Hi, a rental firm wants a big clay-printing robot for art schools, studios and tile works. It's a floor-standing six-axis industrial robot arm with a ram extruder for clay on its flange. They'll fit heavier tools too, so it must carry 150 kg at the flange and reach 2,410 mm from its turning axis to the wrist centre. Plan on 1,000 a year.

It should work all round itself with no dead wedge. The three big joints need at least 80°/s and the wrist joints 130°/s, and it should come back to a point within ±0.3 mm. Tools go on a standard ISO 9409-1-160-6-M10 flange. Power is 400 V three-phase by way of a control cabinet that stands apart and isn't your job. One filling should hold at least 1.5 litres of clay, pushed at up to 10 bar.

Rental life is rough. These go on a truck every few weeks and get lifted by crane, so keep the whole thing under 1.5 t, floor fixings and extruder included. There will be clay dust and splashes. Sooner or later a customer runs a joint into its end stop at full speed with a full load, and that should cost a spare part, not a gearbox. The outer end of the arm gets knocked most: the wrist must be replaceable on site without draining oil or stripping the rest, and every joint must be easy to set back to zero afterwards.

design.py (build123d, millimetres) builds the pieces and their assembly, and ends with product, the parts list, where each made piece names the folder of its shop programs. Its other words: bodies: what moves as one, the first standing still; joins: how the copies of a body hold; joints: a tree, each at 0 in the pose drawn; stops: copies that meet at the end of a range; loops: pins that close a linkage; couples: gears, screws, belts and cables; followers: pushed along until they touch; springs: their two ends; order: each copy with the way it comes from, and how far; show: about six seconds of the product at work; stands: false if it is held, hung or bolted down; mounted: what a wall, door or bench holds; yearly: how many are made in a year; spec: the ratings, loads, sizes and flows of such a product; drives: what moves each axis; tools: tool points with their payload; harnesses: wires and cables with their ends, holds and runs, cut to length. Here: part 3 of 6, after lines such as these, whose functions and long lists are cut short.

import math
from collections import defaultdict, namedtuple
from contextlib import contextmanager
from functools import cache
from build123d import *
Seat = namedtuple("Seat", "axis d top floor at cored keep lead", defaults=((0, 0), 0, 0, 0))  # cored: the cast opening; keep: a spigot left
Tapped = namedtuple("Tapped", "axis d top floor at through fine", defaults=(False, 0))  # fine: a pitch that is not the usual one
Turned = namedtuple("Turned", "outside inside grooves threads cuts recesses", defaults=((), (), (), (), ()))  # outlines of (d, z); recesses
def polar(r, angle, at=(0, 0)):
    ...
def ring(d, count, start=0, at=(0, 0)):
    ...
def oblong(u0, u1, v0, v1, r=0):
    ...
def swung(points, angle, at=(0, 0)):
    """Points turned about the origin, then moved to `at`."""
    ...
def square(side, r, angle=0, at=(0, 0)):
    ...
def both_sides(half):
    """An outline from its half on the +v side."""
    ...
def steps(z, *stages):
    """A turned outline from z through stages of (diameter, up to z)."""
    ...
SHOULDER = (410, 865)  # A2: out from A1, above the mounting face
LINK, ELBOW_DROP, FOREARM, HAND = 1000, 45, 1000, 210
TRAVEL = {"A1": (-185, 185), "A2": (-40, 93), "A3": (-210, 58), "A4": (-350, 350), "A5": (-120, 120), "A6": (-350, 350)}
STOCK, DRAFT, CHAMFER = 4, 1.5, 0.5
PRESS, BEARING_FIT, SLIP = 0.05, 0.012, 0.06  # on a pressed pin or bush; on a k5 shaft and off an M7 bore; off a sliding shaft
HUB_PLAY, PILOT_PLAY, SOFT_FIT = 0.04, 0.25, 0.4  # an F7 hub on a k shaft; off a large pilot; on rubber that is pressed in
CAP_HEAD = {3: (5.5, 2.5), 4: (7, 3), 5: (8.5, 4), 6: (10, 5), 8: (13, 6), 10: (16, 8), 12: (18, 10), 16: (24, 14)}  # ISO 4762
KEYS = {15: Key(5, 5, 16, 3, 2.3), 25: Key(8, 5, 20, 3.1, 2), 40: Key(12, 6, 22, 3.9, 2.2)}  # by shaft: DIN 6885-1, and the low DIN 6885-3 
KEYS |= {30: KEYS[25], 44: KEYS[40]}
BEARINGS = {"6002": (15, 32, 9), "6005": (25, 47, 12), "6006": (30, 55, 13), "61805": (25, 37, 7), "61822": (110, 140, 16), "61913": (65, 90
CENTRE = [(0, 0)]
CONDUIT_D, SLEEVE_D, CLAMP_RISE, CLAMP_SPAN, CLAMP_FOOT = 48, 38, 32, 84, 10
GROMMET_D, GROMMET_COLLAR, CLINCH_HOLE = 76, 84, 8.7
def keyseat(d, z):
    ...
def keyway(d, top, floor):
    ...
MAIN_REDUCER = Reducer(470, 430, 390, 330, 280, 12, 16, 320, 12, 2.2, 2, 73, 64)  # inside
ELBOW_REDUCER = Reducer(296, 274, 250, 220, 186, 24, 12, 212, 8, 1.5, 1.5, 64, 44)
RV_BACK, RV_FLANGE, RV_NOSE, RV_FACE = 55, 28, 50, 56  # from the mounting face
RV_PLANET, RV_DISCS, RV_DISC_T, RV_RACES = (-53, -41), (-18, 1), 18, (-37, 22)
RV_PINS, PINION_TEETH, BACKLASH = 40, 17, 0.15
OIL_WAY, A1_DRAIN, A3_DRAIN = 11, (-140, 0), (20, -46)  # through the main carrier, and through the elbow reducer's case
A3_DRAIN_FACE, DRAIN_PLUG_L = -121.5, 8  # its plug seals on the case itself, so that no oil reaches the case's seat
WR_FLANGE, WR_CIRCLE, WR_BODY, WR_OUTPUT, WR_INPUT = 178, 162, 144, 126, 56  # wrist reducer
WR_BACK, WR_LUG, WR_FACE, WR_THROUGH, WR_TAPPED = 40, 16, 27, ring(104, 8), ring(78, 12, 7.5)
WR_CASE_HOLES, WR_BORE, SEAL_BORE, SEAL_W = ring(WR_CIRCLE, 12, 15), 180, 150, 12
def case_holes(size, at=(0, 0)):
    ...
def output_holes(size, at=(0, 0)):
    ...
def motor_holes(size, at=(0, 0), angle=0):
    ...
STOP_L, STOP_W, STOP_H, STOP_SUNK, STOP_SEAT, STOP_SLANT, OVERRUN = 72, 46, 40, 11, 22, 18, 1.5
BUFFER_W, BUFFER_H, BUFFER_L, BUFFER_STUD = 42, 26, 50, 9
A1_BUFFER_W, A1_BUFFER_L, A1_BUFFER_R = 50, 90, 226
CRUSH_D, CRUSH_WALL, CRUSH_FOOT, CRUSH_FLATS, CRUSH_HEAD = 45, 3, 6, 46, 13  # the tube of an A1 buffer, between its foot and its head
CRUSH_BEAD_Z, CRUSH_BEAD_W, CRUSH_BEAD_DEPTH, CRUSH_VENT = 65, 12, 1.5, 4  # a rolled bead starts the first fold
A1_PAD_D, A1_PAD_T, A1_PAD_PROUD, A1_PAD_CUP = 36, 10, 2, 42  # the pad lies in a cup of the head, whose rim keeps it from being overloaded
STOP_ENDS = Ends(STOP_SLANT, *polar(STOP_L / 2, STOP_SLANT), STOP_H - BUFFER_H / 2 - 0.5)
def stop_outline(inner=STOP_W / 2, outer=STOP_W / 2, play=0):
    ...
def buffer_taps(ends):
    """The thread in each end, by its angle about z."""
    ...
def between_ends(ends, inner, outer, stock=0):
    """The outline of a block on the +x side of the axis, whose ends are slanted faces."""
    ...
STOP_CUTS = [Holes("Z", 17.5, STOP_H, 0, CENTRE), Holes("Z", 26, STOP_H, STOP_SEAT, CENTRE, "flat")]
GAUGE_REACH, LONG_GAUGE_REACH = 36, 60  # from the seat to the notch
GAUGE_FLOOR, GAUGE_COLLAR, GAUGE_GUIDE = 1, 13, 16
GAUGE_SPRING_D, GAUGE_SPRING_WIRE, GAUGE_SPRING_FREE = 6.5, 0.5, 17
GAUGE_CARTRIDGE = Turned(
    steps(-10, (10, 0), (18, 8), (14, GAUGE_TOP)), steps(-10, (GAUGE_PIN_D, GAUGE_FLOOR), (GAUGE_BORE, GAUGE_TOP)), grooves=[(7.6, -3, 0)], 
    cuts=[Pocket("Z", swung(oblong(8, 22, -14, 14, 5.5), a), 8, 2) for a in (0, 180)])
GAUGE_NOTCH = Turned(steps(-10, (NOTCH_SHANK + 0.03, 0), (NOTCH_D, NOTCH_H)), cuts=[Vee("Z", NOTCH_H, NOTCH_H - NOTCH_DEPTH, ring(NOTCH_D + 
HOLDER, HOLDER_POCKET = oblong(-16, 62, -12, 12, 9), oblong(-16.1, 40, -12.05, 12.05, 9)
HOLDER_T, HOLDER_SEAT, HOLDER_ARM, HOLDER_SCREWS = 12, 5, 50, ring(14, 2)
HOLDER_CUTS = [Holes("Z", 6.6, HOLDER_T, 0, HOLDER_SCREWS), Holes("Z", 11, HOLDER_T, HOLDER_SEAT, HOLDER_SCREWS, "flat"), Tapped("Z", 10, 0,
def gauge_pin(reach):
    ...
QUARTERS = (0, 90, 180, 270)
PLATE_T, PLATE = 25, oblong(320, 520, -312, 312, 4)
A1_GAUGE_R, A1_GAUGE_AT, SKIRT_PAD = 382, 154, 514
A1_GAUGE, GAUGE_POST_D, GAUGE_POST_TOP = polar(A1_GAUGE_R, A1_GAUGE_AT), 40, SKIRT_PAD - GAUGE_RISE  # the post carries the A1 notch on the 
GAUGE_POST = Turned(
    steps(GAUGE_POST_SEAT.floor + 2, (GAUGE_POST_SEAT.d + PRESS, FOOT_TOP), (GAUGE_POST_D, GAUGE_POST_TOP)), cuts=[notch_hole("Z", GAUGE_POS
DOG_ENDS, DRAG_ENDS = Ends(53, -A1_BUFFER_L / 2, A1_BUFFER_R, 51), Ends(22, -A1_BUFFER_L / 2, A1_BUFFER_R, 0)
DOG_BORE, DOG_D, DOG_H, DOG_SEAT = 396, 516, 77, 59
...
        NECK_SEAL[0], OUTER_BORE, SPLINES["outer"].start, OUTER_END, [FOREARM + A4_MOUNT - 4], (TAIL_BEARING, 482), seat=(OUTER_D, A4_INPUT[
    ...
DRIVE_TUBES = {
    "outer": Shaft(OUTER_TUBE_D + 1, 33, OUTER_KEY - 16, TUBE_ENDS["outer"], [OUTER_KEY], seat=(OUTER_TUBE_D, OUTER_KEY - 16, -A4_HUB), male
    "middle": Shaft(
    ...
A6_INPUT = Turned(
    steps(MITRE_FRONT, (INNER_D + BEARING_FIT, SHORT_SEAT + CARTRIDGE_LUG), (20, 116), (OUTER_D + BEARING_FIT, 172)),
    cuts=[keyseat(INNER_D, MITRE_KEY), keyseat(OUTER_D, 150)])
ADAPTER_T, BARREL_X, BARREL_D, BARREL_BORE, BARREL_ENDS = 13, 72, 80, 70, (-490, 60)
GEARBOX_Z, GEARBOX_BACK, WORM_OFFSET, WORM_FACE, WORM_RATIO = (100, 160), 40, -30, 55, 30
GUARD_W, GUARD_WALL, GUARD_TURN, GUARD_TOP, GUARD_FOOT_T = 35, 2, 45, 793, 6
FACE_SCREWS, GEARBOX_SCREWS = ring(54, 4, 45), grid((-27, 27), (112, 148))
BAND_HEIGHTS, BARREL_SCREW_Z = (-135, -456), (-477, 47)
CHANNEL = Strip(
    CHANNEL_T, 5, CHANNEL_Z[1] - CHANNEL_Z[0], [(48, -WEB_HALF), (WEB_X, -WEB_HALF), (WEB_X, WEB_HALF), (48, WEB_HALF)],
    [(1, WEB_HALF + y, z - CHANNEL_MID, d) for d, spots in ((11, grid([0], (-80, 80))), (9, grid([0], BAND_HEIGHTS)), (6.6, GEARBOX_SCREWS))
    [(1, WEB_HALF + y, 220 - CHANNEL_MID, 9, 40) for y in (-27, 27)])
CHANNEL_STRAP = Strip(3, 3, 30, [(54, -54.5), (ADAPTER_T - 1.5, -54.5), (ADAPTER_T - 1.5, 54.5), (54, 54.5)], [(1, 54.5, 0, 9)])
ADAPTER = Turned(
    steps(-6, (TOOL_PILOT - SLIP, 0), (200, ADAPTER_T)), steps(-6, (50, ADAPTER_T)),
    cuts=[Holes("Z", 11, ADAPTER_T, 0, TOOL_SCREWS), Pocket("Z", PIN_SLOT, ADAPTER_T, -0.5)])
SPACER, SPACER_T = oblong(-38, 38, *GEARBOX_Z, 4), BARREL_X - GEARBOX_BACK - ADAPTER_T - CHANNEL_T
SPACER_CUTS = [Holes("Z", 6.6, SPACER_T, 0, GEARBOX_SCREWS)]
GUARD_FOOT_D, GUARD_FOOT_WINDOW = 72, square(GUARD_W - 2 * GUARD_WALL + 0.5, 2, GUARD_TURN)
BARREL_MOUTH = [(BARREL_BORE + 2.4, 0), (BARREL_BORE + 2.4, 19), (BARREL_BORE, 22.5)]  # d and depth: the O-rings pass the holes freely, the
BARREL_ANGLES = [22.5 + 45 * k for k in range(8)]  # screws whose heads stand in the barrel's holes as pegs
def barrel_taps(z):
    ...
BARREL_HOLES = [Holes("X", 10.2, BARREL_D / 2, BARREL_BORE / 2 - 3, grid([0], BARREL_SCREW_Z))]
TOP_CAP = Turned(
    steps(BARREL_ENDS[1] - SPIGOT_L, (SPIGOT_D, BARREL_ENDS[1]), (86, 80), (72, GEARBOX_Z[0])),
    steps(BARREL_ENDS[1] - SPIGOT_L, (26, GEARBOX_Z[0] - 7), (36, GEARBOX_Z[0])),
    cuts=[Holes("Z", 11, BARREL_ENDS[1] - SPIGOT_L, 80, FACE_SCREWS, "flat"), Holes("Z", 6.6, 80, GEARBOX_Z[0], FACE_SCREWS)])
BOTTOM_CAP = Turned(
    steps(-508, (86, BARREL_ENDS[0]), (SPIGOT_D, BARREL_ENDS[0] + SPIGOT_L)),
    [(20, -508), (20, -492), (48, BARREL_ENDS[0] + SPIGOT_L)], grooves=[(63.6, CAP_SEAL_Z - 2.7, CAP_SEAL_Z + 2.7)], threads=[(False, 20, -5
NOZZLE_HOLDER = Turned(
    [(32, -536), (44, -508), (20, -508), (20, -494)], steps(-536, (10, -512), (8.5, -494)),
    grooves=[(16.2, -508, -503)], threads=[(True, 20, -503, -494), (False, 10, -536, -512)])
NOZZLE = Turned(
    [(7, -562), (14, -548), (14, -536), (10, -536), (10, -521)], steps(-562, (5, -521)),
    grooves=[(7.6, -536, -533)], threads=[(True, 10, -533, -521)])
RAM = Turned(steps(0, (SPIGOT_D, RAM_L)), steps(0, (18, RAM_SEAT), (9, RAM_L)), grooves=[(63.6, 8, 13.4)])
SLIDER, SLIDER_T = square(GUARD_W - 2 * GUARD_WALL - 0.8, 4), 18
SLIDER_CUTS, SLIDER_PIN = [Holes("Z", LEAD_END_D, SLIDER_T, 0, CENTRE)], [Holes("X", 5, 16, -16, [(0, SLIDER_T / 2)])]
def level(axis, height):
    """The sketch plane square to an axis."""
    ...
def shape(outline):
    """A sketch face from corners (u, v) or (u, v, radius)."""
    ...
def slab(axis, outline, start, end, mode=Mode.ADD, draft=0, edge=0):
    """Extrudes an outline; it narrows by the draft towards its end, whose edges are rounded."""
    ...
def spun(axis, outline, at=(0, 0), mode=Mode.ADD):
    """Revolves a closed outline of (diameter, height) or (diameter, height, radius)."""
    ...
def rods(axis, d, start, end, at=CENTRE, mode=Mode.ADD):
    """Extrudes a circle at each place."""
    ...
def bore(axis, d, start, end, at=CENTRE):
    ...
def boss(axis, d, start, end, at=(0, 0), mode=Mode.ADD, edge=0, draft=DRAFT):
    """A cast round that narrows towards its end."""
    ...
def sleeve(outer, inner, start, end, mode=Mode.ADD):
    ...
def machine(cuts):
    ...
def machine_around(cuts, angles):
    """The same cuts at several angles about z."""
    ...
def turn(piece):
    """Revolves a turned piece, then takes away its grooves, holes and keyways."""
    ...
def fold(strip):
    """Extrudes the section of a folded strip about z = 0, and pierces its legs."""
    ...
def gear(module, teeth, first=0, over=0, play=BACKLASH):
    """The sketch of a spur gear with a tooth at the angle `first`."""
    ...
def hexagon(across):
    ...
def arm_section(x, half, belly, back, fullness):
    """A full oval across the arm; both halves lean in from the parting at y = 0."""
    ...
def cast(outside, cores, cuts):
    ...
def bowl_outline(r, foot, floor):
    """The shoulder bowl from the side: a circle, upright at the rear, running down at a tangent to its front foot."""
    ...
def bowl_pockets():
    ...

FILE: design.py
@cache
def column_outside():
    x, z = SHOULDER
    back = BOWL_BACK - 2
    with BuildPart() as bowl:
        loft([level("Y", y) * bowl_outline(r, foot, 500) for y, r, foot in ((back, BOWL_R - 3, 414), (0, BOWL_R, 424), (BOWL_REACH, BOWL_R - 20, 336))], ruled=True)
        split(bisect_by=Plane((x, RIM_Y, z), z_dir=(RIM_FALL[0], 1, RIM_FALL[1])), keep=Keep.BOTTOM)
    with BuildPart() as well:  # walls round the A1 motor
        for y in (140, -140):
            slab("Y", WELL_SIDE, 0, y, draft=DRAFT)
        slab("Z", WELL_PLAN, 500, 900, Mode.INTERSECT)
    with BuildPart() as gusset:
        slab("Y", [(150, 863), (-12, 716, 10), (150, 512)], 112, 215, draft=DRAFT)
        slab("Z", [(160, 110), (160, 204), (-20, 140), (-20, 110)], 500, 900, Mode.INTERSECT)
    with BuildPart() as pads:  # for the rating plates
        for low in (572, 650):
            slab("Y", oblong(-288, -208, low, low + 72, 4), 40, 120, draft=DRAFT)
        slab("Z", swung(WELL_PLAN, 0, (0, 2.5)), 500, 900, Mode.INTERSECT)
    with BuildPart() as casting:
        spun("Z", SKIRT)
        for angle in QUARTERS:
            revolve(Plane.XZ.rotated((0, 0, angle - RIM_PAD_SPAN / 2)) * shape(RIM_PAD), Axis.Z, RIM_PAD_SPAN)
        add([bowl.part, well.part, gusset.part, pads.part])
        for y in (22, BOARD_BOX_FACE - STOCK):
            slab("Y", TAIL_SIDE, 0, y, draft=DRAFT, edge=4)
        boss("Y", 106, -100, PIVOT_FACE - STOCK, PIVOT)
        slab("Y", TAIL_BOSS, 0, PIN_SCREW_SEAT - 4, draft=DRAFT, edge=4)
        boss("Y", 78, 0, PIN_SCREW_SEAT + 2, PIVOT, edge=2)
        slab("Y", oblong(-57, -35, 520, 722, 7), 120, 224, draft=DRAFT, edge=3)  # bracket for a lifting eye
        slab("Y", oblong(-68, -22, 672, 716, 14), 120, 220, draft=DRAFT, edge=3)
        slab("Y", oblong(-72, -18, 707, 728, 7), 120, 232, draft=DRAFT, edge=3)
        slab("Y", oblong(-150, -10, 710, 727, 5), 100, 146, draft=DRAFT, edge=3)
        slab("Y", [(316, 500), (346, 500), (346, 572, 14), (252, 638, 10), (232, 609, 10), (316, 550, 10)], -100, CONDUIT_Y + CLAMP_RISE - STOCK, draft=DRAFT)  # conduit pedestal
        spun("Z", [(0, 500), (48, 500), (40, SKIRT_PAD + 3), (0, SKIRT_PAD + 4)], A1_GAUGE)
        for angle in BOWL_LUGS:
            spun("Y", [(0, -102), (44, -92, 8), (50, 0), (46, 38, 30), (0, 76)], polar(BOWL_R - 6, angle, SHOULDER))
        slab("Y", oblong(x - 26, x + 26, z + 250, z + BOWL_R - 2, 8), 0, 146, draft=DRAFT, edge=3)  # pad on the crown
        for pocket in bowl_pockets():
            slab("Y", pocket, BOWL_REACH, BOWL_WEB, Mode.SUBTRACT, draft=DRAFT, edge=4)
        spun("Z", GEAR_DOME)
        slab("Y", square(214, 14, 0, SHOULDER), BOWL_REACH, A2_MOTOR_Y - 3, Mode.SUBTRACT, draft=DRAFT)
        slab("Y", square(196, 30, 0, SHOULDER), A2_MOTOR_Y - 3, A2_MOTOR_Y + STOCK, draft=DRAFT)  # pad of the A2 motor
        for at in ring(356, 2, BOWL_PLUG_AT, SHOULDER):  # oval collars round the oil plugs
            slab("Y", swung(oblong(-46, 46, -31, 31, 30), BOWL_PLUG_AT, at), 0, BOWL_WEB + 30, draft=DRAFT, edge=3)
            slab("Y", swung(oblong(-36, 36, -21, 21, 20), BOWL_PLUG_AT, at), BOWL_WEB + 30, BOWL_WEB + 15, Mode.SUBTRACT, draft=DRAFT)
        boss("Y", 172, 140, 0, SHOULDER, Mode.SUBTRACT)
        slab("Y", [(132, 826, 9), (14, 714, 9), (132, 566, 9)], 215, 134, Mode.SUBTRACT, draft=DRAFT, edge=4)
        slab("Y", [(-30, 704, 7), (-30, 646, 7), (24, 646, 7)], 150, 105, Mode.SUBTRACT, draft=DRAFT)  # window of the well
        boss("Y", 56, -130, -100, WELL_WINDOW, Mode.SUBTRACT)
        spun("Y", [(0, -130), (64, -130), (56, 0), (57, 12), (0, 12)], LEAD_WINDOW, Mode.SUBTRACT)
        for pocket in BACK_POCKETS:
            slab("Y", pocket, -126, -BOWL_WEB, Mode.SUBTRACT, draft=DRAFT)
        for pocket in TAIL_POCKETS:
            slab("Y", pocket, BOARD_BOX_FACE - STOCK, -1, Mode.SUBTRACT, draft=DRAFT, edge=4)
    return casting.part


@cache
def column_cores():
    """The room for the A1 reducer and the well above it, with a print at each end; the room for the A2 reducer; the hole for the pivot pin."""
    seat = A2_MOUNT - STOCK
    with BuildPart() as cores:
        spun("Z", [(0, 400), (382, 400), (382, 552, 8), (172, 600), (172, 650), (0, 650)])
        slab("Z", [(-96, -104, 10), (-96, 112, 10), (-136, 112, 30), (-320, 22, 4), (-320, 12, 4), (-220, 12, 10), (-220, -104, 10)], 553, 618)
        slab("Z", [(119, -115, 20), (121.5, 0), (119, 118, 20), (-136, 118, 50), (-208, 82, 20), (-210.5, 0), (-208, -115, 20)], A1_MOTOR_Z + STOCK, 900)
        slab("X", [(-200, 420), (0, 410), (200, 420), (200, 880), (0, 890), (-200, 880)], -300, 300, Mode.INTERSECT)
        room = [(458, -160), (462, seat), (382, seat), (382, -52), (508, -52), (524, -44), (524, -BOWL_WEB - 8), (508, -BOWL_WEB), (166, -BOWL_WEB), (166, 0), (0, 0), (0, -160)]
        spun("Y", room, SHOULDER)
        boss("Y", 38, -4, PIVOT_FACE - 60, PIVOT, draft=1.1)
    return cores.solids()


def make_column():
    return cast(column_outside(), column_cores(), COLUMN_CUTS)


# ================================================================ Link arm
def link_pockets():
    def rib(a, b, t):
        angle = math.degrees(math.atan2(b[1] - a[1], b[0] - a[0]))
        return shape(swung(oblong(0, math.dist(a, b), -t / 2, t / 2), angle, a))

    with BuildSketch(mode=Mode.PRIVATE) as pockets:
        add(shape([(side * (link_half(z) - LINK_WALL), z) for side, z in ((-1, 100), (1, 100), (1, 900), (-1, 900))]))
        with Locations(ELBOW):
            Circle(140, mode=Mode.SUBTRACT)
        Circle(HUB_D / 2 + 2, mode=Mode.SUBTRACT)
        add([rib((side * a[0], a[1]), (side * b[0], b[1]), t) for side in (-1, 1) for a, b, t in LINK_RIBS], mode=Mode.SUBTRACT)
        add(shape(swung(both_sides([(STOP_R + 24, 51), (STOP_R - 22, 68)]), 90)), mode=Mode.SUBTRACT)  # under the cam
        add(shape(oblong(-62, 62, A3_STOP[1] - 48, LINK)), mode=Mode.SUBTRACT)  # closed from the stop block to the elbow
        with Locations(LINK_NOTCHES["A2"]):
            Circle(13, mode=Mode.SUBTRACT)
        with Locations(LINK_BOSSES):
            SlotOverall(64, 26, mode=Mode.SUBTRACT)
    return [Face(face.outer_wire().offset_2d(-RIB_BLEND).offset_2d(RIB_BLEND)) for face in pockets.faces()]


@cache
def link_arm_outside():
    x, _ = CRANK_PIN
    with BuildPart() as casting:
        slab("Y", [(-LINK_ROOT, 0), (LINK_ROOT, 0), (LINK_TIP, LINK), (-LINK_TIP, LINK)], LINK_BACK, LINK_FACE, draft=DRAFT, edge=5)
        boss("Y", ELBOW_D + 8, LINK_FACE, A3_FACE + 9, ELBOW, Mode.SUBTRACT)
        boss("Y", HUB_D, LINK_BACK, A2_FACE + 5 + STOCK)
        boss("Y", ELBOW_D + 2, LINK_BACK, A3_FACE + 9, ELBOW)
        slab("Y", both_sides([(-110, 146), (x - 66, 68, 60)]), LINK_BACK, LINK_BACK + 26, draft=DRAFT, edge=4)  # lug for the counterbalance
        boss("Y", 80, LINK_BACK, LUG_FACE + 3, CRANK_PIN)
        boss("Y", 80, LINK_BACK, LINK_BACK - 6, CRANK_PIN)
        for side, start in zip((-1, 1), RAIL_STARTS):  # rails of the cable way
            rail = [(side * (link_half(z) - inset), z) for z, inset in ((start, 0), (RAIL_END, 0), (RAIL_END, RAIL_T + 2), (start, RAIL_T + 2))]
            slab("Y", rail, LINK_BACK, RAIL_TOP - 3, draft=DRAFT)
        slab("Y", CAM, LINK_FACE, CAM_TOP + 3, draft=DRAFT)
        for at in LINK_NOTCHES.values():
            boss("Y", 20, LINK_FACE, LINK_FACE + 3, at)
        slab("Y", oblong(-60, 60, A3_STOP[1] - 26, A3_STOP[1] + 24, 6), LINK_FACE, LINK_FACE + 3, draft=DRAFT)
        slab("Y", swung(oblong(-56, 56, -20, 20, 6), 0, LINK_CLAMP), LINK_BACK, LINK_BACK - 3, draft=DRAFT)
        for at in LINK_BOSSES:
            slab("Y", swung(oblong(-26, 26, -11, 11, 10), 0, at), LINK_FACE, BOSS_TOP, draft=RIB_DRAFT, edge=3)
        for pocket in link_pockets():
            slab("Y", pocket, LINK_FACE, LINK_WEB, Mode.SUBTRACT, draft=RIB_DRAFT, edge=3)
        boss("Y", 32, LINK_BACK, BOSS_TOP, (link_half(CROSS_RIB + 36) - 13, CROSS_RIB + 36), edge=4)
        spun("Y", [(0, A2_FACE + 9), (322, A2_FACE + 9), (320, A2_FACE + 4), (230, A2_FACE + 4), (210, A2_FACE - 22, 8), (0, A2_FACE - 22)], mode=Mode.SUBTRACT)
        boss("Y", 150, A3_FACE + 9, A3_FACE - 18, ELBOW, Mode.SUBTRACT, edge=8, draft=10)
    return casting.part


@cache
def link_arm_cores():
    """The recesses for the screws of both reducers, and the hollow behind the stop block."""
    with BuildPart() as cores:
        for d, floor, at in ((326, HUB_SEAT, (0, 0)), (250, ELBOW_SEAT, ELBOW)):
            for end in (floor - STOCK, RAIL_TOP - 20):
                boss("Y", d, LINK_BACK, end, at, edge=5)
        for end in (STOP_DECK, RAIL_TOP - 20):
            slab("Y", oblong(-40, 40, A3_STOP[1] - 28, A3_STOP[1] + 44, 14), LINK_BACK, end, draft=DRAFT, edge=8)
    return cores.solids()


def make_link_arm():
    return cast(link_arm_outside(), link_arm_cores(), LINK_CUTS)


def cover_plan(y, inset, later, end, r=0):
    ends = ((-1, RAIL_STARTS[0] + later), (1, RAIL_STARTS[1] + later), (1, end), (-1, end))
    return level("Y", y) * shape([(side * (link_half(z) - inset), z, r) for side, z in ends])


@cache
def cable_cover_outside():
    with BuildPart() as casting:
        loft([cover_plan(RAIL_TOP + 3, 2, 60, RAIL_END), cover_plan(RAIL_TOP - 8, 2.5, 60, RAIL_END - 0.5), cover_plan(COVER_TOP, 48, 60, RAIL_END - 2)], ruled=True)
        loft([cover_plan(*row, 8) for row in HOOD], ruled=True)
        for at in COVER_SCREWS:
            boss("Y", 18, RAIL_TOP + 3, RAIL_TOP - 20, at)
        for at in COVER_BOSSES:
            boss("Y", 32, COVER_TOP + 2, COVER_BOSS_TOP, at, edge=2, draft=10)
        slab("Y", swung(oblong(-55, 55, -60, 60, 14), 0, COVER_PAD_AT), COVER_TOP + 2, COVER_PAD_TOP, draft=10)
    return casting.part


@cache
def cable_cover_core():
    """The cable way, with a print at each end."""
    with BuildPart() as core:
        loft([cover_plan(y, inset, 2 * k - 30, RAIL_END + 30 - 2 * k) for k, (y, inset) in enumerate(((RAIL_TOP + 3, RAIL_T), (RAIL_TOP - 12, RAIL_T + 1), (COVER_TOP + 7, 52)))], ruled=True)
        loft([cover_plan(min(y + 7, RAIL_TOP + 3), inset + 10, 2 * k - 36, end - 40 + 8 * k) for k, (y, inset, _, end) in enumerate(HOOD)], ruled=True)
        slab("Y", swung(oblong(-52, 52, -57, 57, 11), 0, COVER_PAD_AT), COVER_TOP + 9, COVER_PAD_TOP + 7, draft=10)  # keeps the wall even behind the pad
    return core.part


def make_cable_cover():
    return cast(cable_cover_outside(), [cable_cover_core()], CABLE_COVER_CUTS)


def with_buffer_taps(blank, cuts, ends):
    with BuildPart() as block:
        add(blank)
        machine(cuts)
        for angle, tap in buffer_taps(ends).items():
            machine_around([tap], [angle])
    return block.part


def make_stop_block():
    with BuildPart() as blank:
        slab("Z", stop_outline(), 0, STOP_H)
    return with_buffer_taps(blank.part, STOP_CUTS, STOP_ENDS)


def stop_dog_casting():
    with BuildPart() as casting:
        spun("Z", [(DOG_BORE, -3), (DOG_D, -3), (DOG_D - 4, DOG_H + 3), (DOG_BORE + 4, DOG_H + 3)])
        slab("Z", swung(between_ends(DOG_ENDS, 150, 480, 5), 90), -3, DOG_H + 3, Mode.INTERSECT, draft=DRAFT)
    return casting.part


def make_stop_dog():
    return with_buffer_taps(stop_dog_casting(), DOG_CUTS, DOG_ENDS)

# ================================================================ Arm
@cache
def arm_outside():
    rear = ARM_REAR - 40
    with BuildPart() as casting:
        loft([arm_section(*row) for row in ARM_ROWS])
        for horn in (UPPER_HORN, LOWER_HORN):
            loft([level("Z", z) * shape([(rear, -half), (front - 12, -half, r), (front, 0, 150), (front - 12, half, r), (rear, half)]) for z, front, half, r in horn])
        x, top = FRONT_PAD
        for z, long, wide in ((top - 92, 62, 76), (top - 44, 38, 66), (top + 3, 30, 62)):
            with BuildSketch(Plane.XY.offset(z)), Locations((x, 0)):
                Ellipse(long, wide)
        loft()
        boss("Y", ELBOW_D + 7, 0, A3_FACE + 4, A3_AT, draft=1.2)
        for lug in ARM_LUGS:
            slab("Y", lug, -60, LINK_FACE + 6, draft=DRAFT, edge=3)
        boss("Y", 56, 0, HOLDER_FACE - STOCK, A3_GAUGE, edge=4)
        slab("Y", oblong(OUTLET[0] - 34, OUTLET[0] + 34, 150, OUTLET_FACE + 4, 12), 0, OUTLET[1] - 33, draft=DRAFT, edge=6)
        for y in (16, -16):
            slab("Y", oblong(EARTH_STUD[0] - 14, EARTH_STUD[0] + 14, 180, EARTH_FACE + 2, 4), 0, y, draft=DRAFT)
        boss("Y", 108, -40, INTAKE_FACE - STOCK, INTAKE)
        boss("Y", CAP_D + 14, 60, CAP_FACE + 3, (CAP_X, 0), edge=3)
        slab("Y", square(212, 22, A3_MOTOR_TURN, A3_AT), 40, A3_MOTOR_Y + 3, draft=DRAFT, edge=3)
        slab("Z", both_sides([(ARM_NOSE + 6, 0), (ARM_NOSE + 1, 200), (ARM_REAR, 200), (ARM_REAR - 5.5, 0)]), -400, 400, Mode.INTERSECT)
    return casting.part


@cache
def arm_core():
    """The arm's hollow, with prints through the nose, the motor seats and the reducer seat."""
    with BuildPart() as core:
        loft([arm_section(x, half - ARM_WALL, belly + ARM_WALL, back - ARM_WALL, n) for x, half, belly, back, n in ARM_ROWS])
        slab("Z", oblong(ARM_REAR + 24, ARM_NOSE - ARM_FLANGE, -200, 200), -400, 400, Mode.INTERSECT)
        slab("Y", square(200, 22, A3_MOTOR_TURN, A3_AT), 120, A3_MOTOR_Y - 32, Mode.SUBTRACT, draft=DRAFT)
        slab("Y", swung(oblong(70, 138, -94, -44, 10), A3_MOTOR_TURN, A3_AT), 120, A3_MOTOR_Y - 9, Mode.SUBTRACT, draft=DRAFT)  # behind the lever notch
        boss("Y", ELBOW_D - 6, -120, A3_MOUNT + RV_BACK + 2, A3_AT, Mode.SUBTRACT)
        slab("X", both_sides([(100, 34), (0, 84, 70), (-100, 34)]), POST_FACE - 3, POST_FACE + 21, Mode.SUBTRACT)  # bearing post from wall to wall
        rods("X", 78, POST_FACE - 4, POST_FACE + 22)
        slab("X", oblong(-46, 46, -MOTOR_PITCH, MOTOR_PITCH), BELT_ROOM, ARM_REAR + 30)
        spun("X", [(0, 440), (172, 440), (172, ARM_NOSE + 70), (0, ARM_NOSE + 76)])
        for at in WRIST_MOTORS.values():
            spun("X", [(0, ARM_REAR + 30), (122, ARM_REAR + 30), (122, ARM_REAR - 60), (0, ARM_REAR - 64)], at)
        boss("Y", 174, 50, 140, A3_AT)
        spun("Y", [(0, -60), (244, -60), (238, -220), (0, -220)], A3_AT)  # the rim is cast as thick as the seat that it feeds, and milled out
    return core.part


def make_arm():
    return cast(arm_outside(), [arm_core()], ARM_CUTS)


# ================================================================ Wrist
@cache
def neck_casting():
    end, nose = NECK_END - 3, NECK_NOSE + 3
    with BuildPart() as casting:  # the stock round the pilot feeds the wall as it freezes
        spun("X", [
            (NECK_D - 3, end), (NECK_D + 3, NECK_STEP), (NECK_D + 7, NECK_STEP), (NECK_D + 5, NECK_RING + 3),
            (204, NECK_RING + 3), (202, nose), (174, nose), (171, A4_MOUNT + 3), (137, A4_MOUNT + 3), (136, NECK_STEP), (NECK_COVER_D - 7, end)])
    return casting.part


def make_neck():
    return cast(neck_casting(), [], NECK_SEATS + NECK_CUTS)


def parted(plan):
    """A plan drawn up and down from the parting at z = 0."""
    with BuildPart(mode=Mode.PRIVATE) as halves:
        for z in (CHEEK_R + 2, -CHEEK_R - 2):
            slab("Z", plan, 0, z, draft=1.2)
    return halves.part


@cache
def fork_outside():
    right, root = CHEEK_RIGHT - 5, NECK_NOSE - 1
    plan = [
        (root, 99), (-236, 97, 70), (-150, CHEEK_LEFT + 2, 150), (110, CHEEK_LEFT + 2), (110, CHEEK_INSIDE), (-114, CHEEK_INSIDE, 70), (CROTCH + 2, 44, 30),
        (CROTCH + 2, -44, 20), (-128, 5 - CHEEK, 20), (110, 5 - CHEEK), (110, right), (-345, right), (-345, -CHEEK), (root, -CHEEK)]
    with BuildPart() as envelope:
        slab("Y", both_sides([(CHEEK_R, CHEEK_R, CHEEK_R), (-100, CHEEK_R, 300), (-176, 88, 200), (-345, 88)]), -60, CHEEK_LEFT + 2, edge=9)
        spun("X", [(0, -345), (194, -345), (194, -296, 40), (226, -236, 100), (350, -120), (350, 120), (0, 120)], mode=Mode.INTERSECT)
        slab("Y", BELT_CASE, -40, right)
    with BuildPart() as collar:
        spun("X", [(0, -330), (196, -330), (196, -302, 4), (170, -286), (0, -286)])
        add(parted(oblong(root - 2, -280, -110, 110)), mode=Mode.INTERSECT)
    with BuildPart() as spigot:
        rods("X", SEAL_SLEEVE_BORE + 8, A4_FACE - 10, NECK_NOSE + 4)
        add(parted(oblong(A4_FACE - 7, -280, -110, 110)), mode=Mode.INTERSECT)
    with BuildPart() as casting:
        add(parted(plan))
        add(envelope.part, mode=Mode.INTERSECT)
        add([collar.part, spigot.part])
        slab("Z", oblong(NECK_NOSE + 3, A4_GAUGE_FACE + STOCK, -14, 14, 4), -80, A4_GAUGE[1] - 13, draft=DRAFT)  # ear for the A4 gauge
        slab("Y", [(-284, 72), (-284, 80.5), (-202, 91), (-202, 72)], -80, -62)  # pad for the rating plate
        slab("Z", oblong(47, 67, CHEEK_INSIDE + 3, CHEEK_INSIDE + 17, 3), 66, 92, draft=DRAFT)  # pointer at the cheek's edge
        for way in (1, -1):  # hollows in the crotch, where the head's buffers land
            scoop = rods("X", 2 * CHEEK_R - 2, 100, 260, [(0, way * (CHEEK_R - 2 - A5_BUFFER_SEAT - A5_BUFFER_L))], Mode.PRIVATE)
            add(Rot(0, way * (TRAVEL["A5"][1] + OVERRUN), 0) * scoop, mode=Mode.SUBTRACT)
    return casting.part


@cache
def fork_core():
    """The gear room, which runs into the roots of the cheeks; prints pass the shaft bore, the access hole and both cartridge bores."""
    front = APEX["A6"] + 29
    with BuildPart() as core:
        slab("X", both_sides([(70, 72, 66), (-30, 72, 40), (-90, 54, 12)]), front, APEX["A5"] - 30, edge=10)
        slab("Z", [(-232, 82, 20), (-146, 124, 6), (-138, 104, 6), (front - 2, 46), (front - 2, -44), (-156, -92, 6), (-160, -108, 6), (-176, -108, 4), (-182, -84), (-232, -84)], -48, 48)
        spun("X", [(0, -300), (50, -300), (50, -390), (0, -394)])
        spun("Y", [(0, 0), (52, 0), (52, 140), (0, 144)], FORK_CAP)
        for x in APEX.values():
            spun("Y", [(0, 0), (50, 0), (50, -170), (0, -174)], (x, 0))
    return core.part


def make_fork():
    return cast(fork_outside(), [fork_core()], FORK_CUTS)


@cache
def head_outside():
    with BuildPart() as drum:
        rods("Y", 2 * CHEEK_R, -HEAD_SIDE - 8, SHORT_SEAT + 8)
        add(parted(oblong(-110, 110, -HEAD_SIDE - 5, SHORT_SEAT + 5)), mode=Mode.INTERSECT)
    with BuildPart() as casting:
        spun("X", [(0, 0), (180, 0), (180, 142, 6), (200, 152, 3), (200, HEAD_NOSE + 8), (0, HEAD_NOSE + 8)])
        add(parted(oblong(-10, HEAD_NOSE + 5, -110, 110)), mode=Mode.INTERSECT)
        add(drum.part)
        slab("Z", oblong(A6_GAUGE_FACE - 12, HEAD_NOSE - 2, A6_GAUGE[0] - 12, A6_GAUGE[0] + 12, 10), -70, -CHEEK_R, draft=DRAFT, edge=8)  # lug for the A6 gauge
        for z in (28, -28):  # pad with two screws on the nose
            slab("Z", oblong(NOSE_PAD_X - 10, NOSE_PAD_X + 10, CHEEK_R - 10, NOSE_PAD_FACE + 2, 3), 0, z, draft=DRAFT)
    return casting.part


@cache
def head_core():
    """The gear room with a boss for each cartridge, and the rooms of both reducers."""
    with BuildPart() as core:
        spun("Y", [(0, -22), (164, -22, 8), (164, 30), (150, 44), (150, 64, 8), (0, 64)])
        for axis in "XY":
            slab(axis, both_sides([(40, 52, 38), (-40, 52, 38)]), MITRE_BACK, CHEEK_R, Mode.SUBTRACT)
        slab("Z", oblong(66, CHEEK_R, -CHEEK_R, CHEEK_R), -CHEEK_R, CHEEK_R, Mode.SUBTRACT)
        spun("Y", [(0, -160), *steps(-150, (174, A5_MOUNT - 3), (138, A5_MOUNT + WR_BACK - 1), (50, 140)), (0, 144)])
        spun("X", [(0, 0), *steps(0, (48, SHORT_SEAT + 3), (130, A6_MOUNT - WR_BACK + 1), (138, A6_MOUNT + 3), (174, 240)), (0, 250)])
    return core.part


def make_head():
    return cast(head_outside(), [head_core()], HEAD_CUTS + HEAD_GAUGE_HOLES)


def belt_cover_outside():
    with BuildPart() as casting:
        slab("Y", BELT_CASE, CHEEK_RIGHT + 3, COVER_OUT, draft=6, edge=12)
    return casting.part


def belt_cover_core():
    with BuildPart() as core:
        for end in (COVER_OUT + 5, CHEEK_RIGHT + 23):
            slab("Y", both_sides([(80, 80, 80), (-108, 80, 380), (-321, 54, 44)]), CHEEK_RIGHT + 3, end, draft=3, edge=5)
    return core.part


def make_belt_cover():
    return cast(belt_cover_outside(), [belt_cover_core()], BELT_COVER_CUTS)


# ================================================================ Turned, milled and folded pieces
def turned(piece):
    with BuildPart() as work:
        turn(piece)
    return work.part


def barrel_cap(piece, screw_z):
    with BuildPart() as cap:
        turn(piece)
        machine_around(barrel_taps(screw_z), BARREL_ANGLES)
    return cap.part


def milled(axis, outline, start, end, cuts):
    with BuildPart() as work:
        slab(axis, outline, start, end)
        machine(cuts)
    return work.part


def folded(strip):
    with BuildPart() as work:
        fold(strip)
    return work.part


def hob(module, teeth, start, end, play=BACKLASH):
    """The gaps between the teeth of a gear or a spline."""
    with BuildPart(mode=Mode.PRIVATE) as gaps:
        rods("Z", module * (teeth + 2) + 2, start, end)
        slab("Z", gear(module, teeth, over=0.1, play=play), start, end, Mode.SUBTRACT)
    return gaps.part


def input_pinion(axis, size):
    (_, start), (_, end) = PINIONS[axis].outside[-2:]
    with BuildPart() as work:
        turn(PINIONS[axis])
        add(hob(size.module, PINION_TEETH, start, end), mode=Mode.SUBTRACT)
    return work.part


def shaft_keyseats(shaft):
    return [keyseat(shaft.seat[0] if shaft.seat else shaft.d, z) for z in shaft.keys]


def inward(shaft, way, *depths):
    """Places along a shaft, lowest first, by their depths from its near (-1) or far (1) end."""
    return sorted((shaft.end if way > 0 else shaft.start) - way * depth for depth in depths)


def male_splines(shaft):
    """Each spline on a shaft, with its tips and its neck as (d, from, to)."""
    for name, way in shaft.male:
        (tip, neck, _), length = spline_sizes(SPLINES[name]), SPLINES[name].length
        yield SPLINES[name], (tip, *inward(shaft, way, 0, length)), (neck, *inward(shaft, way, length, length + SPLINE_NECK))


def female_splines(shaft):
    """Each spline in a shaft, with its stretch and its relief (d, from, to)."""
    for name, way in shaft.female:
        floor = SPLINES[name].length + 1
        yield SPLINES[name], inward(shaft, way, 0, floor - SPLINE_RELIEF), (spline_sizes(SPLINES[name])[2], *inward(shaft, way, floor - SPLINE_RELIEF, floor))


def lead_ins(shaft):
    """The sections that chamfer the ends of a shaft's spline teeth."""
    for splines, side in ((shaft.male, 1), (shaft.female, -1)):
        for name, way in splines:
            face, d = inward(shaft, way, 0)[0], spline_sizes(SPLINES[name])[0] - 2 * SPLINE_LEAD * (side > 0)
            yield [(d, face), (d + 6 * side, face), (d + 6 * side, face - 3 * way)]


def ground_shaft(shaft):
    body = shaft.d + BEARING_FIT * bool(shaft.hard)  # a drive tube stays as drawn beside its seat
    stages = [(body, shaft.end)]
    if shaft.seat:
        d, start, end = shaft.seat
        stages = [(body, start)] * (start > shaft.start) + [(d + BEARING_FIT, end)] + stages * (end < shaft.end)
    with BuildPart() as work:
        turn(Turned(steps(shaft.start, *stages), grooves=shaft.grooves, cuts=shaft_keyseats(shaft)))
        if shaft.bore:
            bore("Z", shaft.bore, shaft.start, shaft.end)
        if shaft.relief:
            sleeve(shaft.d + 2, shaft.d - RELIEF, *shaft.relief, Mode.SUBTRACT)
        for journal in shaft.journals:
            sleeve(shaft.d + 2, *journal, Mode.SUBTRACT)
        for socket in shaft.sockets:
            machine([Seat("Z", *socket, lead=0.3)])
        for spline, tips, neck in male_splines(shaft):
            for span in (tips, neck):
                sleeve(shaft.d + 2, *span, Mode.SUBTRACT)
            add(hob(spline.module, spline.teeth, *tips[1:], SPLINE_PLAY), mode=Mode.SUBTRACT)
        for spline, span, relief in female_splines(shaft):
            bore("Z", *relief)
            slab("Z", gear(spline.module, spline.teeth, over=0.1, play=0), *span, Mode.SUBTRACT)
        for cone in lead_ins(shaft):
            spun("Z", cone, mode=Mode.SUBTRACT)
        if shaft.tapped:
            machine([Tapped("Z", 6, shaft.end, shaft.end - END_TAP, CENTRE)])
    return work.part


def make_a1_pinion():
    return input_pinion("A1", MAIN_REDUCER)


def make_a2_pinion():
    return input_pinion("A2", MAIN_REDUCER)


def make_a3_pinion():
    return input_pinion("A3", ELBOW_REDUCER)


def make_cylinder_tube():
    return turned(CYLINDER_TUBE)


def make_gland():
    return turned(GLAND)


def make_piston():
    return turned(PISTON)


def make_piston_rod():
    return turned(PISTON_ROD)


def make_pivot_pin():
    return turned(PIVOT_PIN)


def make_link_pin():
    return turned(LINK_PIN)


def make_head_cover():
    return turned(HEAD_COVER)


def make_trunnion():
    return turned(TRUNNION)


def make_tool_flange():
    return turned(TOOL_FLANGE)


def make_gauge_cartridge():
    return turned(GAUGE_CARTRIDGE)


def make_gauge_pin():
    return turned(gauge_pin(GAUGE_REACH))


def make_long_gauge_pin():
    return turned(gauge_pin(LONG_GAUGE_REACH))


def make_gauge_notch():
    return turned(GAUGE_NOTCH)


def make_gauge_spring():
    return plain_ring(GAUGE_SPRING_D, GAUGE_SPRING_D - 2 * GAUGE_SPRING_WIRE, GAUGE_COLLAR - GAUGE_FLOOR)


def make_gauge_holder():
    return milled("Z", HOLDER, 0, HOLDER_T, HOLDER_CUTS)


def make_gauge_post():
    return turned(GAUGE_POST)


def make_centring_ring():
    return turned(CENTRING_RING)


def make_neck_cover():
    return turned(NECK_COVER)


def make_belt_cam():
    return turned(BELT_CAM)


def make_elbow_ring():
    outer, inner, thickness = ELBOW_RING
    with BuildPart() as plate:
        sleeve(outer, inner, 0, thickness)
        bore("Z", 13.5, 0, thickness, output_holes(ELBOW_REDUCER))
    return plate.part


def make_long_cartridge():
    return turned(LONG_CARTRIDGE)


def make_short_cartridge():
    return turned(SHORT_CARTRIDGE)


def make_pulley_rim():
    return turned(PULLEY_RIM)


def make_seal_carrier():
    return turned(SEAL_CARRIER)


def make_coupling():
    module, teeth, length, _ = SPLINES["inner"]
    with BuildPart() as work:
        turn(COUPLING)
        add(hob(module, teeth, COUPLING_SPLINE, COUPLING_SPLINE + length, SPLINE_PLAY), mode=Mode.SUBTRACT)
    return work.part


def make_adapter():
    return turned(ADAPTER)


def make_nozzle_holder():
    return turned(NOZZLE_HOLDER)


def make_nozzle():
    return turned(NOZZLE)


def make_ram():
    return turned(RAM)


def make_a6_input_shaft():
    return turned(A6_INPUT)


def make_top_cap():
    return barrel_cap(TOP_CAP, BARREL_SCREW_Z[1])

def make_bottom_cap():
    return barrel_cap(BOTTOM_CAP, BARREL_SCREW_Z[0])


def make_a4_motor_pulley():
    return turned(PULLEYS["A4 motor"])


def make_a5_motor_pulley():
    return turned(PULLEYS["A5 motor"])


def make_a4_shaft_pulley():
    return turned(PULLEYS["A4 shaft"])


def make_a5_shaft_pulley():
    return turned(PULLEYS["A5 shaft"])


def make_a5_cross_pulley():
    return turned(PULLEYS["A5 cross"])


def make_a6_cross_pulley():
    return turned(PULLEYS["A6 cross"])


def make_a5_sleeve_pulley():
    return turned(PULLEYS["A5 sleeve"])


def make_a6_head_pulley():
    return turned(PULLEYS["A6 head"])


def make_outer_shaft():
    return ground_shaft(SHAFTS["outer"])


def make_middle_shaft():
    return ground_shaft(SHAFTS["middle"])


def make_inner_shaft():
    return ground_shaft(SHAFTS["inner"])


def make_outer_drive_tube():
    return ground_shaft(DRIVE_TUBES["outer"])


def make_middle_drive_tube():
    return ground_shaft(DRIVE_TUBES["middle"])


def make_inner_drive_tube():
    return ground_shaft(DRIVE_TUBES["inner"])


def make_a5_cross_shaft():
    return ground_shaft(SHAFTS["A5 cross"])


def make_a6_cross_shaft():
    return ground_shaft(SHAFTS["A6 cross"])


def make_head_shaft():
    return ground_shaft(SHAFTS["head"])


def make_pivot_eye():
    return milled("Y", PIVOT_EYE, -EYE_W / 2, EYE_W / 2, PIVOT_EYE_CUTS + PIVOT_EYE_TAPS + BREATHER)


def make_rod_eye():
    return milled("Y", ROD_EYE, -ROD_EYE_W / 2, ROD_EYE_W / 2, ROD_EYE_CUTS)


def make_port_block():
    return milled("Z", PORT_BLOCK, BLOCK_FROM, BLOCK_TO, PORT_BLOCK_CUTS + PORT_BLOCK_TAPS)


def make_manifold():
    return milled("X", MANIFOLD, BLOCK_W / 2, MANIFOLD_TOP, MANIFOLD_CUTS)


def make_spacer():
    return milled("Z", SPACER, 0, SPACER_T, SPACER_CUTS)


def make_slider():
    return milled("Z", SLIDER, 0, SLIDER_T, SLIDER_CUTS + SLIDER_PIN)


def make_guard_foot():
    with BuildPart() as foot:
        rods("Z", GUARD_FOOT_D, 0, GUARD_FOOT_T)
        bore("Z", 6.6, 0, GUARD_FOOT_T, FACE_SCREWS)
        slab("Z", GUARD_FOOT_WINDOW, 0, GUARD_FOOT_T, Mode.SUBTRACT)
    return foot.part


def make_guard_strap():
    return folded(GUARD_STRAP)


def make_channel():
    return folded(CHANNEL)


def make_channel_strap():
    return folded(CHANNEL_STRAP)


def make_barrel():
    with BuildPart() as barrel:
        sleeve(BARREL_D, BARREL_BORE, *BARREL_ENDS)
        for end, way in zip(BARREL_ENDS, (1, -1)):
            spun("Z", [(d, end + way * depth) for d, depth in [(0, 0), *BARREL_MOUTH, (0, BARREL_MOUTH[-1][1])]], mode=Mode.SUBTRACT)
        machine_around(BARREL_HOLES, BARREL_ANGLES)
    return barrel.part


def make_guard_tube():
    with BuildPart() as tube:
        slab("Z", square(GUARD_W, 3), GEARBOX_Z[1] + GUARD_FOOT_T, GUARD_TOP)
        slab("Z", square(GUARD_W - 2 * GUARD_WALL, 1), GEARBOX_Z[1], GUARD_TOP, Mode.SUBTRACT)
    return tube.part


# ================================================================ Bought: fasteners and fittings
def cap_screw(d, length):
    head, key = CAP_HEAD[d]
    with BuildPart() as screw:
        spun("Z", [(0, -length), (d - 1, -length), (d, 0.5 - length), (d, 0), (head, 0), (head, 0.9 * d), (head - 0.2 * d, d), (0, d)])
        slab("Z", hexagon(key), 0.45 * d, d, Mode.SUBTRACT)
    return screw.part


def set_screw(d, length):
    with BuildPart() as screw:  # ISO 4026
        spun("Z", [(0, -length), (0.8 * d, -length), (d, 0.1 * d - length), (d, 0), (0, 0)])
        slab("Z", hexagon(d / 2), -0.4 * length, 0, Mode.SUBTRACT)
    return screw.part


def button_screw(length):
    with BuildPart() as screw:  # ISO 7380, M6
        spun("Z", [(0, -length), (5, -length), (6, 0.5 - length), (6, 0), (10.5, 0), (10.5, 0.5), (7.6, 3.3, 4), (0, 3.3)])
        slab("Z", hexagon(4), 1, 3.3, Mode.SUBTRACT)
    return screw.part


def make_clinch_nut():
    with BuildPart() as nut:
        spun("Z", [(6, -0.9), *steps(-0.9, (CLINCH_HOLE, 0), (11, 4)), (6, 4)])
    return nut.part


def make_foot_bolt():
    with BuildPart() as bolt:
        rods("Z", 20, -65, 0)
        slab("Z", hexagon(30), 0, 12.5)
    return bolt.part


def plain_ring(outer, inner, width):
    with BuildPart() as part:
        sleeve(outer, inner, 0, width)
    return part.part


def make_floor_anchor():
    with BuildPart() as anchor:  # it goes on 160 into the concrete
        rods("Z", 16, -PLATE_T, 24)
        rods("Z", 44, 0, 4)
        slab("Z", hexagon(24), 4, 18)
    return anchor.part


def dowel(d, length):
    with BuildPart() as pin:  # m6, tight in a reamed hole
        rods("Z", d, 0, length)
    return pin.part


def parallel_key(d):
    size = KEYS[d]
    with BuildPart() as key:
        slab("X", keyseat(d, 0).outline, -size.sunk, size.h - size.sunk)
    return key.part


def make_oil_plug():
    with BuildPart() as plug:
        spun("Z", [(0, -12), *steps(-12, (18, 0), (23, 4)), (0, 4)])
        slab("Z", hexagon(8), -3, 4, Mode.SUBTRACT)
    return plug.part


def make_drain_plug():
    with BuildPart() as plug:  # DIN 908
        spun("Z", [(0, -DRAIN_PLUG_L), *steps(-DRAIN_PLUG_L, (10, 0), (14, 3)), (0, 3)])
        slab("Z", hexagon(5), -2, 3, Mode.SUBTRACT)
    return plug.part


def make_oil_valve():
    with BuildPart() as valve:  # a check valve under a screw cap
        spun("Z", [(0, -10), *steps(-10, (12, 0), (17, 2), (14, 14), (19, 34)), (0, 34)])
        slab("Z", hexagon(17), 2, 10)
    return valve.part


def make_breather():
    with BuildPart() as breather:
        rods("Z", 8, -7, 0)
        slab("Z", hexagon(12), 0, 4)
        boss("Z", 10, 4, 8, edge=2)
    return breather.part


def make_tie_rod_nut():
    with BuildPart() as nut:
        slab("Z", hexagon(16), 0, 8.4)
        bore("Z", 10, 0, 8.4)
    return nut.part


def split_ring(outer, inner, start, end, gap):
    with BuildPart() as clip:
        sleeve(outer, inner, start, end)
        slab("Z", oblong(0, outer, -gap / 2, gap / 2), start, end, Mode.SUBTRACT)
    return clip.part


def make_piston_seal():
    with BuildPart() as seal:  # the bore squeezes its crown
        spun("Z", [(52, -1), (55, -2), (BORE_D - 1, -2), (BORE_D + 1.4, -0.5), (BORE_D + 1.4, 0.5), (BORE_D - 1, 2), (55, 2), (52, 1)])
    return seal.part


def o_ring(groove, cord):
    with BuildPart() as seal:  # the bore squeezes it by a fifth
        Torus((groove + cord) / 2, cord / 2)
    return seal.part


def lip_seal(inner, outer, width, squeeze):
    with BuildPart() as seal:  # the lip stands free, inside the shaft's diameter
        lip, edge, web = (outer - inner) / 4, inner - 2 * squeeze, max(width - 3, 2)
        spun("Z", [(outer + SOFT_FIT, 0), (outer + SOFT_FIT, width), (inner + 1, width), (edge, 2), (edge, 1), (inner + lip, 1), (inner + lip, web), (outer - lip, web), (outer - lip, 0)])
    return seal.part


def access_cap(hole, d):
    with BuildPart() as cap:  # its spigot has a barbed rib
        spun("Z", [(0, 0), (hole - 5, 0), (hole - 5, -4), (hole - 1, -4), (hole + 2 * SOFT_FIT, -2.5), (hole + SOFT_FIT, -2), (hole + SOFT_FIT, 0), (d, 0), (d, 3, 2), (0, 5)])
        sleeve(8, 3, 4, 5, Mode.SUBTRACT)  # the dimple round the mould's gate
    return cap.part


def make_small_cap():
    with BuildPart() as cap:
        add(access_cap(32, 40))
        boss("Z", 28, 2, 16, edge=4, draft=5)
        bore("Z", 20, 0, 12)
    return cap.part


def block_buffer(width, height, length):
    with BuildPart() as buffer:
        slab("Z", oblong(-width / 2, width / 2, -height / 2, height / 2, 4), 0, length, edge=2)
        rods("Z", 8, -BUFFER_STUD, 0)
    return buffer.part


def crush_wall(d):
    """One face of the tube from foot to head, with its bead."""
    bead = [(d, CRUSH_BEAD_Z - CRUSH_BEAD_W / 2, 3), (d - 2 * CRUSH_BEAD_DEPTH, CRUSH_BEAD_Z, 6), (d, CRUSH_BEAD_Z + CRUSH_BEAD_W / 2, 3)]
    return [(d, CRUSH_FOOT), *bead, (d, A1_BUFFER_L - A1_PAD_PROUD - CRUSH_HEAD)]


def make_a1_buffer():
    rim = A1_BUFFER_L - A1_PAD_PROUD
    with BuildPart() as buffer:
        rods("Z", A1_BUFFER_W, 0, CRUSH_FOOT)
        slab("Z", oblong(-A1_BUFFER_W, A1_BUFFER_W, -CRUSH_FLATS / 2, CRUSH_FLATS / 2), 0, CRUSH_FOOT, Mode.INTERSECT)  # spanner flats
        spun("Z", crush_wall(CRUSH_D) + crush_wall(CRUSH_D - 2 * CRUSH_WALL)[::-1])
        bore("X", CRUSH_VENT, 0, CRUSH_D, [(0, 2 * CRUSH_FOOT)])
        rods("Z", A1_BUFFER_W, rim - CRUSH_HEAD, rim)
        bore("Z", A1_PAD_CUP, A1_BUFFER_L - A1_PAD_T, rim)
        rods("Z", 8, -BUFFER_STUD, 0)
    return buffer.part


def make_a1_buffer_pad():
    with BuildPart() as pad:
        boss("Z", A1_PAD_D, A1_BUFFER_L - A1_PAD_T, A1_BUFFER_L, edge=1, draft=0)
    return pad.part


def make_wrist_buffer():
    with BuildPart() as buffer:
        boss("Z", A5_BUFFER_D, 0, A5_BUFFER_L, edge=3, draft=0)
        rods("Z", 8, -BUFFER_STUD, 0)
    return buffer.part


def bearing_ring(name, outer):
    inner_d, outer_d, width = BEARINGS[name]
    land, track = (inner_d + share * (outer_d - inner_d) for share in (0.4, 0.7))
    with BuildPart() as race:
        sleeve(*((outer_d, land + 0.2) if outer else (land, inner_d)), 0, width)
        if outer:  # the shields lie below the faces
            for z in (0, width - 0.4):
                sleeve(inner_d + 0.7 * (outer_d - inner_d), land, z, z + 0.4, Mode.SUBTRACT)
        if name in ("6006", "61822", "61913"):
            play = 0.05 * outer
            sleeve(track + 4 * play, land, width / 4 - play, 3 * width / 4 + play, Mode.SUBTRACT if outer else Mode.ADD)
    return race.part


def make_steady_bush():
    circle = INNER_D + NEEDLE_PLAY + NEEDLE_D
    with BuildPart() as bush:
        sleeve(STEADY_D + CUP_FIT, circle - NEEDLE_D / 2, 0, STEADY_L)
        fillet(bush.edges().filter_by(GeomType.CIRCLE).group_by(SortBy.RADIUS)[-1], 0.8 * CUP_WALL)
        sleeve(circle + NEEDLE_D, circle - NEEDLE_D, CUP_WALL, STEADY_L - CUP_WALL)
    return bush.part


# ================================================================ Bought: drive parts
def motor_case(size):
    half, notch, cover = size.body / 2, size.notch, size.cover / 2
    with BuildPart() as case:
        slab("Z", square(size.flange, 14), 0, size.lug, edge=1.5)
        rods("Z", size.spigot - SLIP, -4, 0)
        corner = [(half, notch - 4, 4), (half - 8, notch, 3), (notch + 2, notch + 2, 12), (notch, half - 8, 3), (notch - 4, half, 4)]
        section = [p for a in QUARTERS for p in swung(corner, a)]
        seam = size.body_end - 40
        slab("Z", section, size.lug, seam, edge=1)
        slab("Z", section, seam, size.body_end, edge=2)
        hood = [p for a in QUARTERS for p in swung([(cover, 0.52 * cover, 5), (0.68 * cover, 0.68 * cover, 14), (0.52 * cover, cover, 5)], a)]
        slab("Z", hood, size.body_end, size.cover_end - 14, edge=1)
        slab("Z", hood, size.cover_end - 14, size.cover_end, edge=3)
        boss("Z", 46, size.cover_end, size.tip - 5, edge=2)
        boss("Z", 38, size.tip - 5, size.tip, edge=2)  # slotted cap over the shaft's end
        slab("Z", oblong(-10, 10, -1.5, 1.5), size.tip - 3, size.tip, Mode.SUBTRACT)
        for face, at, d in ((size.body_end, (half - 8, notch - 9), 9), (size.cover_end, (cover - 9, 0.44 * cover), 7)):  # sunk tie screws and lid screws
            for head in (swung([at], a)[0] for a in QUARTERS):
                spun("Z", oblong(d - 1.5, d, face - 2, face), head, Mode.SUBTRACT)
                slab("Z", swung(hexagon(d / 2 - 0.5), 0, head), face - 2, face, Mode.SUBTRACT)
        slab("Y", oblong(6, 32, size.lug + 10, size.lug + 60, 2), half, half + 0.6)  # rating plate
        rods("Y", 24, cover - 4, size.socket_y - 14, size.sockets)
        bore("Z", size.hole, 0, size.lug, motor_holes(size))
        spun("Z", [(0, -4), *steps(-4, (size.shaft + 1, 4), (2 * size.shaft, size.lug + 4), (size.stator, size.body_end - 24), (2 * size.shaft, size.body_end), (size.cover - 24, size.cover_end - 5)), (0, size.cover_end - 5)], mode=Mode.SUBTRACT)
    return case.part


def motor_stator(size):
    start, end = size.lug + 4, size.body_end - 24
    with BuildPart() as stator:  # laminations between two end windings
        sleeve(size.stator - 14, size.rotor + 10, start + 2, end - 2)
        sleeve(size.stator, size.rotor + 2, start + 16, end - 16)
    return stator.part


def motor_rotor(size):
    with BuildPart() as rotor:  # shaft, magnets, brake disc and key
        rods("Z", size.shaft + BEARING_FIT, -size.shaft_l, size.cover_end - 7)
        rods("Z", size.rotor, size.lug + 20, size.body_end - 40)
        rods("Z", size.cover - 50, size.body_end + 20, size.body_end + 24)
        slab("X", oblong(-size.key / 2, size.key / 2, 2 - size.shaft_l, -8, size.key / 2 - 0.1), 0, size.shaft / 2 + 3)
    return rotor.part


def motor_brake(size):
    with BuildPart() as brake:
        sleeve(size.cover - 26, size.shaft + 6, size.body_end, size.body_end + 28)
        bore("Z", size.cover - 48, size.body_end + 19.7, size.body_end + 24.3)
    return brake.part


def motor_resolver(size):
    with BuildPart() as resolver:
        sleeve(size.shaft + 34, size.shaft + 1, size.body_end + 28, size.cover_end - 6)
    return resolver.part


def race_sizes(size):
    return size.output + 0.55 * (size.body - size.output), size.output - 14


def crank_radius(size):
    return size.module * (PINION_TEETH + size.planet) / 2


def reducer_ratio(size):
    return 1 + RV_PINS * size.planet / PINION_TEETH


def reducer_case(size):
    race, _ = race_sizes(size)
    pins = RV_DISCS[0] - 2, RV_DISCS[1] + RV_DISC_T + 2
    with BuildPart() as case:
        inside = steps(-RV_BACK, (race - 10, RV_RACES[0]), (race, pins[0] - 1), (size.pin_circle, pins[1] + 1), (race, RV_NOSE))
        spun("Z", steps(-RV_BACK, (size.body - SLIP, 0), (size.flange, RV_FLANGE), (size.body, RV_NOSE)) + inside[::-1])
        rods("Z", size.pin, RV_DISCS[0], pins[1] - 2, ring(size.pin_circle, RV_PINS))
        bore("Z", size.screw + 1.5, 0, RV_FLANGE, case_holes(size))
        if size is MAIN_REDUCER:
            bore("Z", 16, 0, RV_FLANGE, ring(size.circle, 2))  # pin holes
        else:
            bore("Y", 10, -size.body / 2, 0, [A3_DRAIN])
            bore("Y", 15, -size.body / 2, A3_DRAIN_FACE, [A3_DRAIN])
    return case.part


def reducer_carrier(size):
    _, land = race_sizes(size)
    back, front = RV_DISCS[0] - 1, RV_DISCS[1] + RV_DISC_T + 1
    with BuildPart() as carrier:
        spun("Z", [(0, RV_RACES[0] - 2), *steps(RV_RACES[0] - 2, (land + 8, RV_RACES[0]), (land - 0.1, back)), (0, back)])
        rods("Z", size.eccentric - 2 * size.throw - 2, back, front, ring(2 * crank_radius(size), 3, 60))
        spun("Z", [(0, front), *steps(front, (land - 0.1, RV_RACES[1] + 16), (size.output - SLIP, RV_FACE)), (0, RV_FACE)])
        bore("Z", size.eccentric / 2 + 0.1, RV_PLANET[0], front + 12, ring(2 * crank_radius(size), 3))
        bore("Z", size.screw, RV_FACE - 26, RV_FACE, output_holes(size))
        bore("Z", OIL_WAY, front, RV_FACE, [A1_DRAIN] if size is MAIN_REDUCER else CENTRE)
    return carrier.part


def reducer_crank(size):
    with BuildPart() as crank:  # a planet gear on a shaft with two eccentrics
        slab("Z", gear(size.module, size.planet, 180 + 180 / size.planet), *RV_PLANET)
        rods("Z", size.eccentric / 2, RV_PLANET[1], RV_DISCS[1] + RV_DISC_T + 12.8)
        for z, throw in zip(RV_DISCS, (size.throw, -size.throw)):
            rods("Z", size.eccentric, z, z + RV_DISC_T, [(throw, 0)])
    return crank.part


def reducer_disc(size):
    def point(t):
        """The cycloid that clears a pin, at the angle t."""
        centre = Vector(polar(size.pin_circle / 2, t)) - Vector(polar(size.throw, RV_PINS * t))
        normal = (Vector(polar(size.pin_circle / 2, t)) - Vector(polar(size.throw * RV_PINS, RV_PINS * t))).normalized()
        return centre - normal * (size.pin / 2 + 0.2)

    lobe = 360 / (RV_PINS - 1)
    with BuildPart() as disc:
        slab("Z", Face(Wire([Edge.make_spline([point(lobe * (k + j / 12)) for j in range(13)]) for k in range(RV_PINS - 1)])), 0, RV_DISC_T)
        bore("Z", size.eccentric + 0.2, 0, RV_DISC_T, ring(2 * crank_radius(size), 6) + CENTRE)
    return disc.part


def make_elbow_reducer_cover():
    (journal, seal, width), rim = PINION_SEAL, ELBOW_REDUCER.body - SLIP
    with BuildPart() as cover:  # closes the input side
        inside = steps(PINION_SEAL_Z, (seal, PINION_SEAL_Z + width), (journal + 8, -RV_BACK - 1), (rim - 20, -RV_BACK))
        spun("Z", steps(PINION_SEAL_Z, (seal + 9, -RV_BACK - 5), (rim, -RV_BACK)) + inside[::-1])
    return cover.part


def make_wrist_reducer_case():
    with BuildPart() as case:
        inside = steps(-WR_BACK, (WR_OUTPUT + 0.2, 2), (WR_OUTPUT + 12.2, 14), (WR_OUTPUT + 0.2, WR_FACE - 3))
        spun("Z", steps(-WR_BACK, (WR_BODY - SLIP, 0), (WR_FLANGE, WR_LUG), (WR_BODY, WR_FACE - 3)) + inside[::-1])
        bore("Z", 9, 0, WR_LUG, WR_CASE_HOLES)
    return case.part


def make_wrist_reducer_output():
    with BuildPart() as output:  # runs in the case on a crossed roller bearing
        inside = steps(-WR_BACK, (WR_INPUT + 0.2, -26.1), (WR_INPUT + 10.2, -3.9), (WR_INPUT + 0.2, WR_FACE - 4.5), (WR_INPUT, WR_FACE))
        spun("Z", steps(-WR_BACK, (WR_OUTPUT, 2.1), (WR_OUTPUT + 12, 13.9), (WR_OUTPUT - SLIP, WR_FACE)) + inside[::-1])
        bore("Z", 11, -WR_BACK, WR_FACE, WR_THROUGH)
        bore("Z", 10, WR_FACE - 21, WR_FACE, WR_TAPPED)
    return output.part


def make_wrist_reducer_input():
    with BuildPart() as shaft:
        spun("Z", [(OUTER_D, 2 - WR_BACK), *steps(2 - WR_BACK, (WR_INPUT, -26), (WR_INPUT + 10, -4), (WR_INPUT, WR_FACE - 5)), (OUTER_D, WR_FACE - 5)])
        machine([keyway(OUTER_D, -WR_BACK, WR_FACE)])
    return shaft.part


def make_wrist_reducer_cover():
    with BuildPart() as cover:  # closes the input side, with a lip at the input shaft
        sleeve(WR_BODY - 1, 47, -WR_BACK - 1.8, -WR_BACK - 0.4)
        sleeve(WR_BODY - 1, WR_OUTPUT + 2, -WR_BACK - 0.4, -WR_BACK)
        sleeve(WR_INPUT - 3, 47, -WR_BACK - 0.4, 1.5 - WR_BACK)
    return cover.part
